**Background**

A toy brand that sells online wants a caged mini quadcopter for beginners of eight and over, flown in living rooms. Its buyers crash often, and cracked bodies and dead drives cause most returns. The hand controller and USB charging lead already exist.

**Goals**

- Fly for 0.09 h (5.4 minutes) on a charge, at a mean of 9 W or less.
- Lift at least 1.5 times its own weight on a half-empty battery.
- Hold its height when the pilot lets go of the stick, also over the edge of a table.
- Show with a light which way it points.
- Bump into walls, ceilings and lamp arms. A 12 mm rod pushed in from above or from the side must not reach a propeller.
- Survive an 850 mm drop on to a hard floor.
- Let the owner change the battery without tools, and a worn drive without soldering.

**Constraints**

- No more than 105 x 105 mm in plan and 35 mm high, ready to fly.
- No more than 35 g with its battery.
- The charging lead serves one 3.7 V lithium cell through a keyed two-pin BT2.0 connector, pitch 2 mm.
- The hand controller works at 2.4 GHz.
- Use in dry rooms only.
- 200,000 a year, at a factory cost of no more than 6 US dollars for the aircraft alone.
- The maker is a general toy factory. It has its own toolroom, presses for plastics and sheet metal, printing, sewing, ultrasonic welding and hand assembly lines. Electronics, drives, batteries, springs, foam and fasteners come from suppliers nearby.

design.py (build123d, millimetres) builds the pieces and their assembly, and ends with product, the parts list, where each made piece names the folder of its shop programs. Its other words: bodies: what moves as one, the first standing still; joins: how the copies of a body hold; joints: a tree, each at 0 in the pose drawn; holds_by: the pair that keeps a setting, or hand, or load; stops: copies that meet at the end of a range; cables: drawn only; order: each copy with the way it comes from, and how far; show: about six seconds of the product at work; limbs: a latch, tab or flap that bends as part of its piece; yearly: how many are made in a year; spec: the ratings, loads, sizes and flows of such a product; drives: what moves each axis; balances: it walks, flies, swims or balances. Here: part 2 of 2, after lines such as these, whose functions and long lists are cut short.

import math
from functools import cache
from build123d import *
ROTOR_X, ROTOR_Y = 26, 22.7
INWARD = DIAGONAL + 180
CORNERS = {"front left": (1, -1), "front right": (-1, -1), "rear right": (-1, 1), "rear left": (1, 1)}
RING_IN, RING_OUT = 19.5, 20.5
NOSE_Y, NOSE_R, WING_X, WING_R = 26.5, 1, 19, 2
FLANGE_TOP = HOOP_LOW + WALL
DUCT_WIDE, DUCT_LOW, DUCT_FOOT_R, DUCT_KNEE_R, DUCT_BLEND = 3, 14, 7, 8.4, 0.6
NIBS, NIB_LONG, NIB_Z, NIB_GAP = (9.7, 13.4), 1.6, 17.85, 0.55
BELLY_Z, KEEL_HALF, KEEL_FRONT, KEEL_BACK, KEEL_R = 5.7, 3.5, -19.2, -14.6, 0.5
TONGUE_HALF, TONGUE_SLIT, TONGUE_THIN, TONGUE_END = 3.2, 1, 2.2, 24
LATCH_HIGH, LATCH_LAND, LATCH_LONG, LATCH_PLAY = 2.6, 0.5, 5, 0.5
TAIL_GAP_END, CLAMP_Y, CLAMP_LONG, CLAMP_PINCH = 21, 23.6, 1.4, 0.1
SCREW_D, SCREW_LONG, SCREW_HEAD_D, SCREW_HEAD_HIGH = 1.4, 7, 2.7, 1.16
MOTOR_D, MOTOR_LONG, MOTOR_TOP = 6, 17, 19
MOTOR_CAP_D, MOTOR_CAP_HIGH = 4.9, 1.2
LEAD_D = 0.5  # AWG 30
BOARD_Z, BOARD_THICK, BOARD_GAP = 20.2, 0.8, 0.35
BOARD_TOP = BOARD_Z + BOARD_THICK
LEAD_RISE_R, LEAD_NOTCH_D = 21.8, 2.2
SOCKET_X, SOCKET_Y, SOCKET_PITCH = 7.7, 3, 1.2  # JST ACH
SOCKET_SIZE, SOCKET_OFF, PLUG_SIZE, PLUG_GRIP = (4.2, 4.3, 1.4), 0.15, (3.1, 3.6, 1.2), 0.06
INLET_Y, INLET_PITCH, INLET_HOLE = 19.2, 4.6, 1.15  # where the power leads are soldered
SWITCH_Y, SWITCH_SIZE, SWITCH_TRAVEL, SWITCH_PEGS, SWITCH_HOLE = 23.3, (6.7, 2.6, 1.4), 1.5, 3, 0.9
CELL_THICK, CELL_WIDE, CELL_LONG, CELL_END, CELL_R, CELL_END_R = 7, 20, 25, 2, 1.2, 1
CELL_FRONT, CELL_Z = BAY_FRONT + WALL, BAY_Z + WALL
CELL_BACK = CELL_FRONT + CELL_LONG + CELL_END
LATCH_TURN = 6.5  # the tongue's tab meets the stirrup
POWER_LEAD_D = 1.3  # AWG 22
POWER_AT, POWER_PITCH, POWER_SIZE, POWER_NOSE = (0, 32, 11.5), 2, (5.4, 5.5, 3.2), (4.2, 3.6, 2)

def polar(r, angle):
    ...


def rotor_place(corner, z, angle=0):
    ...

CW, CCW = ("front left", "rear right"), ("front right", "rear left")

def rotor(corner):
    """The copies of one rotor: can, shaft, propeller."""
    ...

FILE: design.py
def motor_lead(corner, side, finish):
    """From the brush cap, out through the pod's foot, up and along the hollow strut under its nibs, up past the board's edge and flat into its plug."""
    sx, sy = CORNERS[corner]
    ux, uy = polar(1, INWARD)
    across, bend, cap, run = side * (LEAD_D / 2 + 0.03), 3 * LEAD_D, MOTOR_TOP - MOTOR_LONG - MOTOR_CAP_HIGH / 2, FLANGE_TOP + 0.5
    under = NIB_Z - LEAD_D / 2 - 0.1
    way = [(MOTOR_CAP_D / 2, cap, 1, 0), (3.5, cap, 1, 0), (5.2, cap + 1.7, 0, 1), (5.4, DUCT_LOW + 1, 0, 1), (7.9, under, 1, 0), (NIBS[-1] + NIB_LONG, under, 1, 0), (RING_IN - 0.6, run, 1, 0),
           (LEAD_RISE_R - bend, run, 1, 0), (LEAD_RISE_R, run + bend, 0, 1), (LEAD_RISE_R + bend, run + 2 * bend, 1, 0)]
    through = [([ROTOR_X + r * ux - across * uy, ROTOR_Y + r * uy + across * ux, z], [dr * ux, dr * uy, dz]) for r, z, dr, dz in way]
    through += [([SOCKET_X + side * SOCKET_PITCH / 2, SOCKET_Y + SOCKET_OFF + SOCKET_SIZE[1] / 2, BOARD_TOP + SOCKET_SIZE[2] - PLUG_SIZE[2] / 2], [0, -1, 0])]
    return {"d": LEAD_D, "finish": finish, "through": [["frame", [sx * p[0], sy * p[1], p[2]], [sx * d[0], sy * d[1], d[2]]] for p, d in through]}


def cell_lead(side, finish):
    """From the protection board, over the latch, to the cell's plug."""
    x = side * POWER_PITCH / 2
    through = [([x, CELL_BACK, CELL_Z + CELL_THICK / 2 + 0.5], [0, 1, 0]), ([x, POWER_AT[1] - POWER_SIZE[1], POWER_AT[2]], [0, 1, 0])]
    return {"d": POWER_LEAD_D, "finish": finish, "through": [["frame", p, d] for p, d in through]}


def power_lead(side, finish):
    """From its hole in the board, flat through the clamp, out at the tail and round to the socket."""
    x, close, y = side * POWER_PITCH / 2, side * POWER_LEAD_D / 2, POWER_AT[1] + POWER_SIZE[1]
    high, low = BOARD_Z - POWER_LEAD_D / 2, POWER_AT[2]
    through = [([side * INLET_PITCH / 2, INLET_Y, high], [-side * 0.65, 0.76, 0]), ([close, CLAMP_Y, high], [0, 1, 0]), ([close, NOSE_Y, high], [0, 1, 0]), ([x, y, high], [0, 1, 0]),
               ([x, y + (high - low) / 2, (high + low) / 2], [0, 0, -1]), ([x, y, low], [0, -1, 0])]
    return {"d": POWER_LEAD_D, "finish": finish, "through": [["frame", p, d] for p, d in through]}


def each(name, count):
    return [f"{name}-{n + 1}" for n in range(count)]


MOTOR = "coreless motor 6 x 17, shaft 0.8, 3.7 V, 15000 rpm/V, 1.1 ohm, 1.2 A at most"
MOTORS = {"CW": MOTOR + ", red and blue leads", "CCW": MOTOR + ", black and white leads"}
CELL = "lithium polymer pouch cell 702025, 3.7 V, 0.24 Ah, 25 C, with protection board, thermistor and leads"
SWITCH = "slide switch 6.7 x 2.6 x 1.4, SPDT, right angle, surface mount, 1.5 mm travel, lever 4, 6 V 0.3 A"
UP, DOWN = [0, 0, 1], [0, 0, -1]
TURNS = {f"{c} rotor": -1 if c in CW else 1 for c in CORNERS}

product = {
    "name": "Caged mini quadcopter, toy drone",
    "yearly": 200000,
    "pieces": {
        "Lower frame": {"folder": "lower_frame", "material": "PP", "finish": "white plastic"},
        "Upper shell": {"folder": "upper_shell", "material": "PP", "finish": "white plastic"},
        "Propeller CW": {"folder": "propeller_cw", "material": "PP", "finish": "#f7e600 plastic"},
        "Propeller CCW": {"folder": "propeller_ccw", "material": "PP", "finish": "#f7e600 plastic"},
        "Nose lens": {"folder": "nose_lens", "material": "PC", "finish": "#2b2b30 plastic"},
        "Flight board": {"folder": "flight_board", "material": "FR4", "finish": "green"},
        "Barometer foam": {"folder": "barometer_foam", "material": "foam", "finish": "black foam"},
        **{f"Motor can {hand}": {"bought": name, "material": "steel, nickel plated", "finish": "nickel", "grams": 1.8} for hand, name in MOTORS.items()},
        **{f"Motor shaft {hand}": {"bought": name, "material": "stainless steel", "finish": "steel", "grams": 0.09} for hand, name in MOTORS.items()},
        "Motor socket": {"bought": "JST ACH socket BM02B-ACHSS, 2 pins, pitch 1.2, 2 A", "material": "LCP", "finish": "ivory plastic", "grams": 0.03},
        "Motor plug": {"bought": "JST ACH plug ACHR-02V-S, 2 pins, pitch 1.2, 2 A", "material": "PBT", "finish": "ivory plastic", "grams": 0.02},
        "Battery socket": {"bought": "BT2.0 socket on a flying lead, 2 pins, pitch 2, 9 A", "material": "PA66", "finish": "ivory plastic", "grams": 0.25},
        "Battery plug": {"bought": "BT2.0 plug, 2 pins, pitch 2, 9 A", "material": "PA66", "finish": "ivory plastic", "grams": 0.25},
        "Slide switch": {"bought": SWITCH, "material": "steel, tin plated", "finish": "steel", "grams": 0.06},
        "Slide switch lever": {"bought": SWITCH, "material": "PA66", "finish": "black plastic", "grams": 0.01},
        "Antenna": {"bought": "antenna wire, insulated copper, 0.5 x 31", "material": "copper wire in pvc", "finish": "black plastic", "grams": 0.02},
        "Battery cell": {"bought": CELL, "material": "foil pouch, lithium polymer", "finish": "silver foil", "grams": 5.9},
        "Battery protection board": {"bought": CELL, "material": "circuit board under polyimide tape", "finish": "yellow tape", "grams": 0.4},
        "Board screw": {"bought": f"TAPPING {SCREW_D}x{SCREW_LONG}"},
        "Shell screw": {"bought": f"TAPPING {SCREW_D}x{SCREW_LONG}"},
    },
    "bodies": {"frame": ["Lower frame-1"], **{f"{c} rotor": list(rotor(c)[1:]) for c in CORNERS}, "switch lever": ["Slide switch lever-1"]},
    "joins": [
        ["Upper shell-1", "Lower frame-1", "snap"],
        ["Nose lens-1", "Lower frame-1", "press"],
        *[[rotor(c)[0], "Lower frame-1", "snap"] for c in CORNERS],  # between the claws above and two barbs below, in a tight seat
        *[[rotor(c)[2], rotor(c)[1], "press"] for c in CORNERS],
        *[[part, "Flight board-1", "solder"] for part in (*each("Motor socket", 4), "Slide switch-1", "Antenna-1")],
        *[[plug, socket, "press"] for plug, socket in zip(each("Motor plug", 4), each("Motor socket", 4))],
        ["Battery plug-1", "Battery socket-1", "press"],  # all five plugs hold by their contacts and a friction bump, and pull out by hand
        ["Battery protection board-1", "Battery cell-1", "glue"],  # the cell's maker welds it to the tabs and tapes it down
        ["Battery protection board-1", "Lower frame-1", "snap"],  # the barb stands behind the whole pack, which comes out when a finger presses the tongue's tab down on to the stirrup
    ],
    "joints": [
        *[{"name": f"{c} rotor", "type": "hinge", "on": "frame", "moves": f"{c} rotor", "at": list(rotor_place(c, MOTOR_TOP).position), "axis": UP} for c in CORNERS],
        {"name": "power", "type": "slide", "on": "frame", "moves": "switch lever", "at": [0, SWITCH_Y, BOARD_TOP], "axis": [1, 0, 0], "range": [-SWITCH_TRAVEL, 0], "holds_by": ["Slide switch lever-1", "Slide switch-1"]},  # 0 is on
    ],
    "limbs": [{"name": "latch", "of": "Lower frame-1", "box": [[-TONGUE_HALF - 0.2, CELL_FRONT + 1, BELLY_Z - 1], [TONGUE_HALF + 0.2, TONGUE_END + 0.5, CELL_Z + LATCH_HIGH + 0.5]],
               "at": [0, CELL_FRONT, (BELLY_Z + CELL_Z) / 2], "axis": [-1, 0, 0], "range": [0, LATCH_TURN]}],
    "stops": [{"joint": "power", "at": at, "between": ["Slide switch lever-1", "Slide switch-1"]} for at in (-SWITCH_TRAVEL, 0)],
    "drives": [{"joint": f"{c} rotor", "by": list(rotor(c)[:2]), "rated": 0.0004, "peak": 0.0007, "speed": 37000 * 6} for c in CORNERS],
    "balances": True,
    # Rails: CELL, 3.7 V from the cell through the BT2.0 pair (9 A) and AWG 22 leads: 2.4 A in flight, 4.3 A at full throttle, 4.9 A at peak. The cell gives 6 A.
    # VBAT, the same behind a shunt and a master MOSFET that the slide switch turns on: all four motors, both lights and the regulator. Switched off, no motor has a supply.
    # 3.0 V from the regulator, 40 mA: controller, current amplifier, inertial sensor and barometer (I2C), radio (SPI).
    # Each motor: 0.57 A in flight, 1.05 A at full throttle (37,000 rpm and 0.65 mN m with its propeller at 3.7 V) and 1.2 A at most, from VBAT through its ACH plug (2 A),
    # two leads in its inner strut and its own low-side MOSFET, with a flywheel diode. The controller ramps the motors up, and reads the shunt: a blocked propeller,
    # which would draw 3.3 A, stops all four within 0.2 s. There is no brake or encoder.
    "cables": [
        *[motor_lead(c, side, finish) for c in CORNERS for side, finish in zip((1, -1), ("blue pvc", "red pvc") if c in CW else ("white pvc", "black pvc"))],
        *[lead(side, finish) for lead in (cell_lead, power_lead) for side, finish in ((-1, "red pvc"), (1, "black pvc"))],
    ],
    "order": [
        {"put": ["Lower frame-1"]},
        {"put": ["Nose lens-1"], "path": [[0, 3, 0], [0, 0, 10]]},
        # Each motor's plug is dropped through the pod, and its leads slide sideways into the inner strut. They trail the can as it goes in, and are then pressed under the nibs.
        *[{"put": list(rotor(c)[:2]), "from": DOWN, "travel": 27} for c in CORNERS],
        {"group": "board", "steps": [
            {"put": ["Flight board-1"]},
            {"put": ["Slide switch-1", "Slide switch lever-1"], "from": UP, "travel": 5},
            {"put": each("Motor socket", 4), "from": UP, "travel": 6},
            {"put": ["Antenna-1"], "from": UP, "travel": 8},
        ]},
        {"put": ["@board"], "from": UP, "travel": 15},  # its power leads drop into the clamp
        {"put": each("Board screw", 2), "from": UP, "travel": 12},
        {"put": each("Motor plug", 4), "from": UP, "travel": 8},
        {"put": [rotor(c)[2] for c in CORNERS], "from": UP, "travel": 8},  # with an anvil under each brush cap
        {"group": "cage", "steps": [{"put": ["Upper shell-1"]}, {"put": ["Barometer foam-1"], "from": DOWN, "travel": 8}]},
        {"put": ["@cage"], "from": UP, "travel": 16},
        {"put": each("Shell screw", 4), "from": DOWN, "travel": 22},
        {"put": ["Battery cell-1", "Battery protection board-1"], "from": [0, 1, 0], "travel": 55},
        {"put": ["Battery plug-1"], "from": DOWN, "travel": 8},
        {"put": ["Battery socket-1"], "from": [0, 1, 0], "travel": 8},
    ],
    "show": [
        {"move": {"power": -SWITCH_TRAVEL}, "seconds": 0.4},
        {"move": {"power": 0}, "seconds": 0.4},
        {"light": True, "seconds": 0.6},
        {"move": {joint: way * 360 for joint, way in TURNS.items()}, "seconds": 1.2},
        {"move": {joint: way * 3600 for joint, way in TURNS.items()}, "seconds": 3.4, "steady": True},
    ],
    "spec": {"grams": 30, "volts": 3.7, "watts": 9, "run_hours": 0.09, "use": "toy", "drop_mm": 850},
}
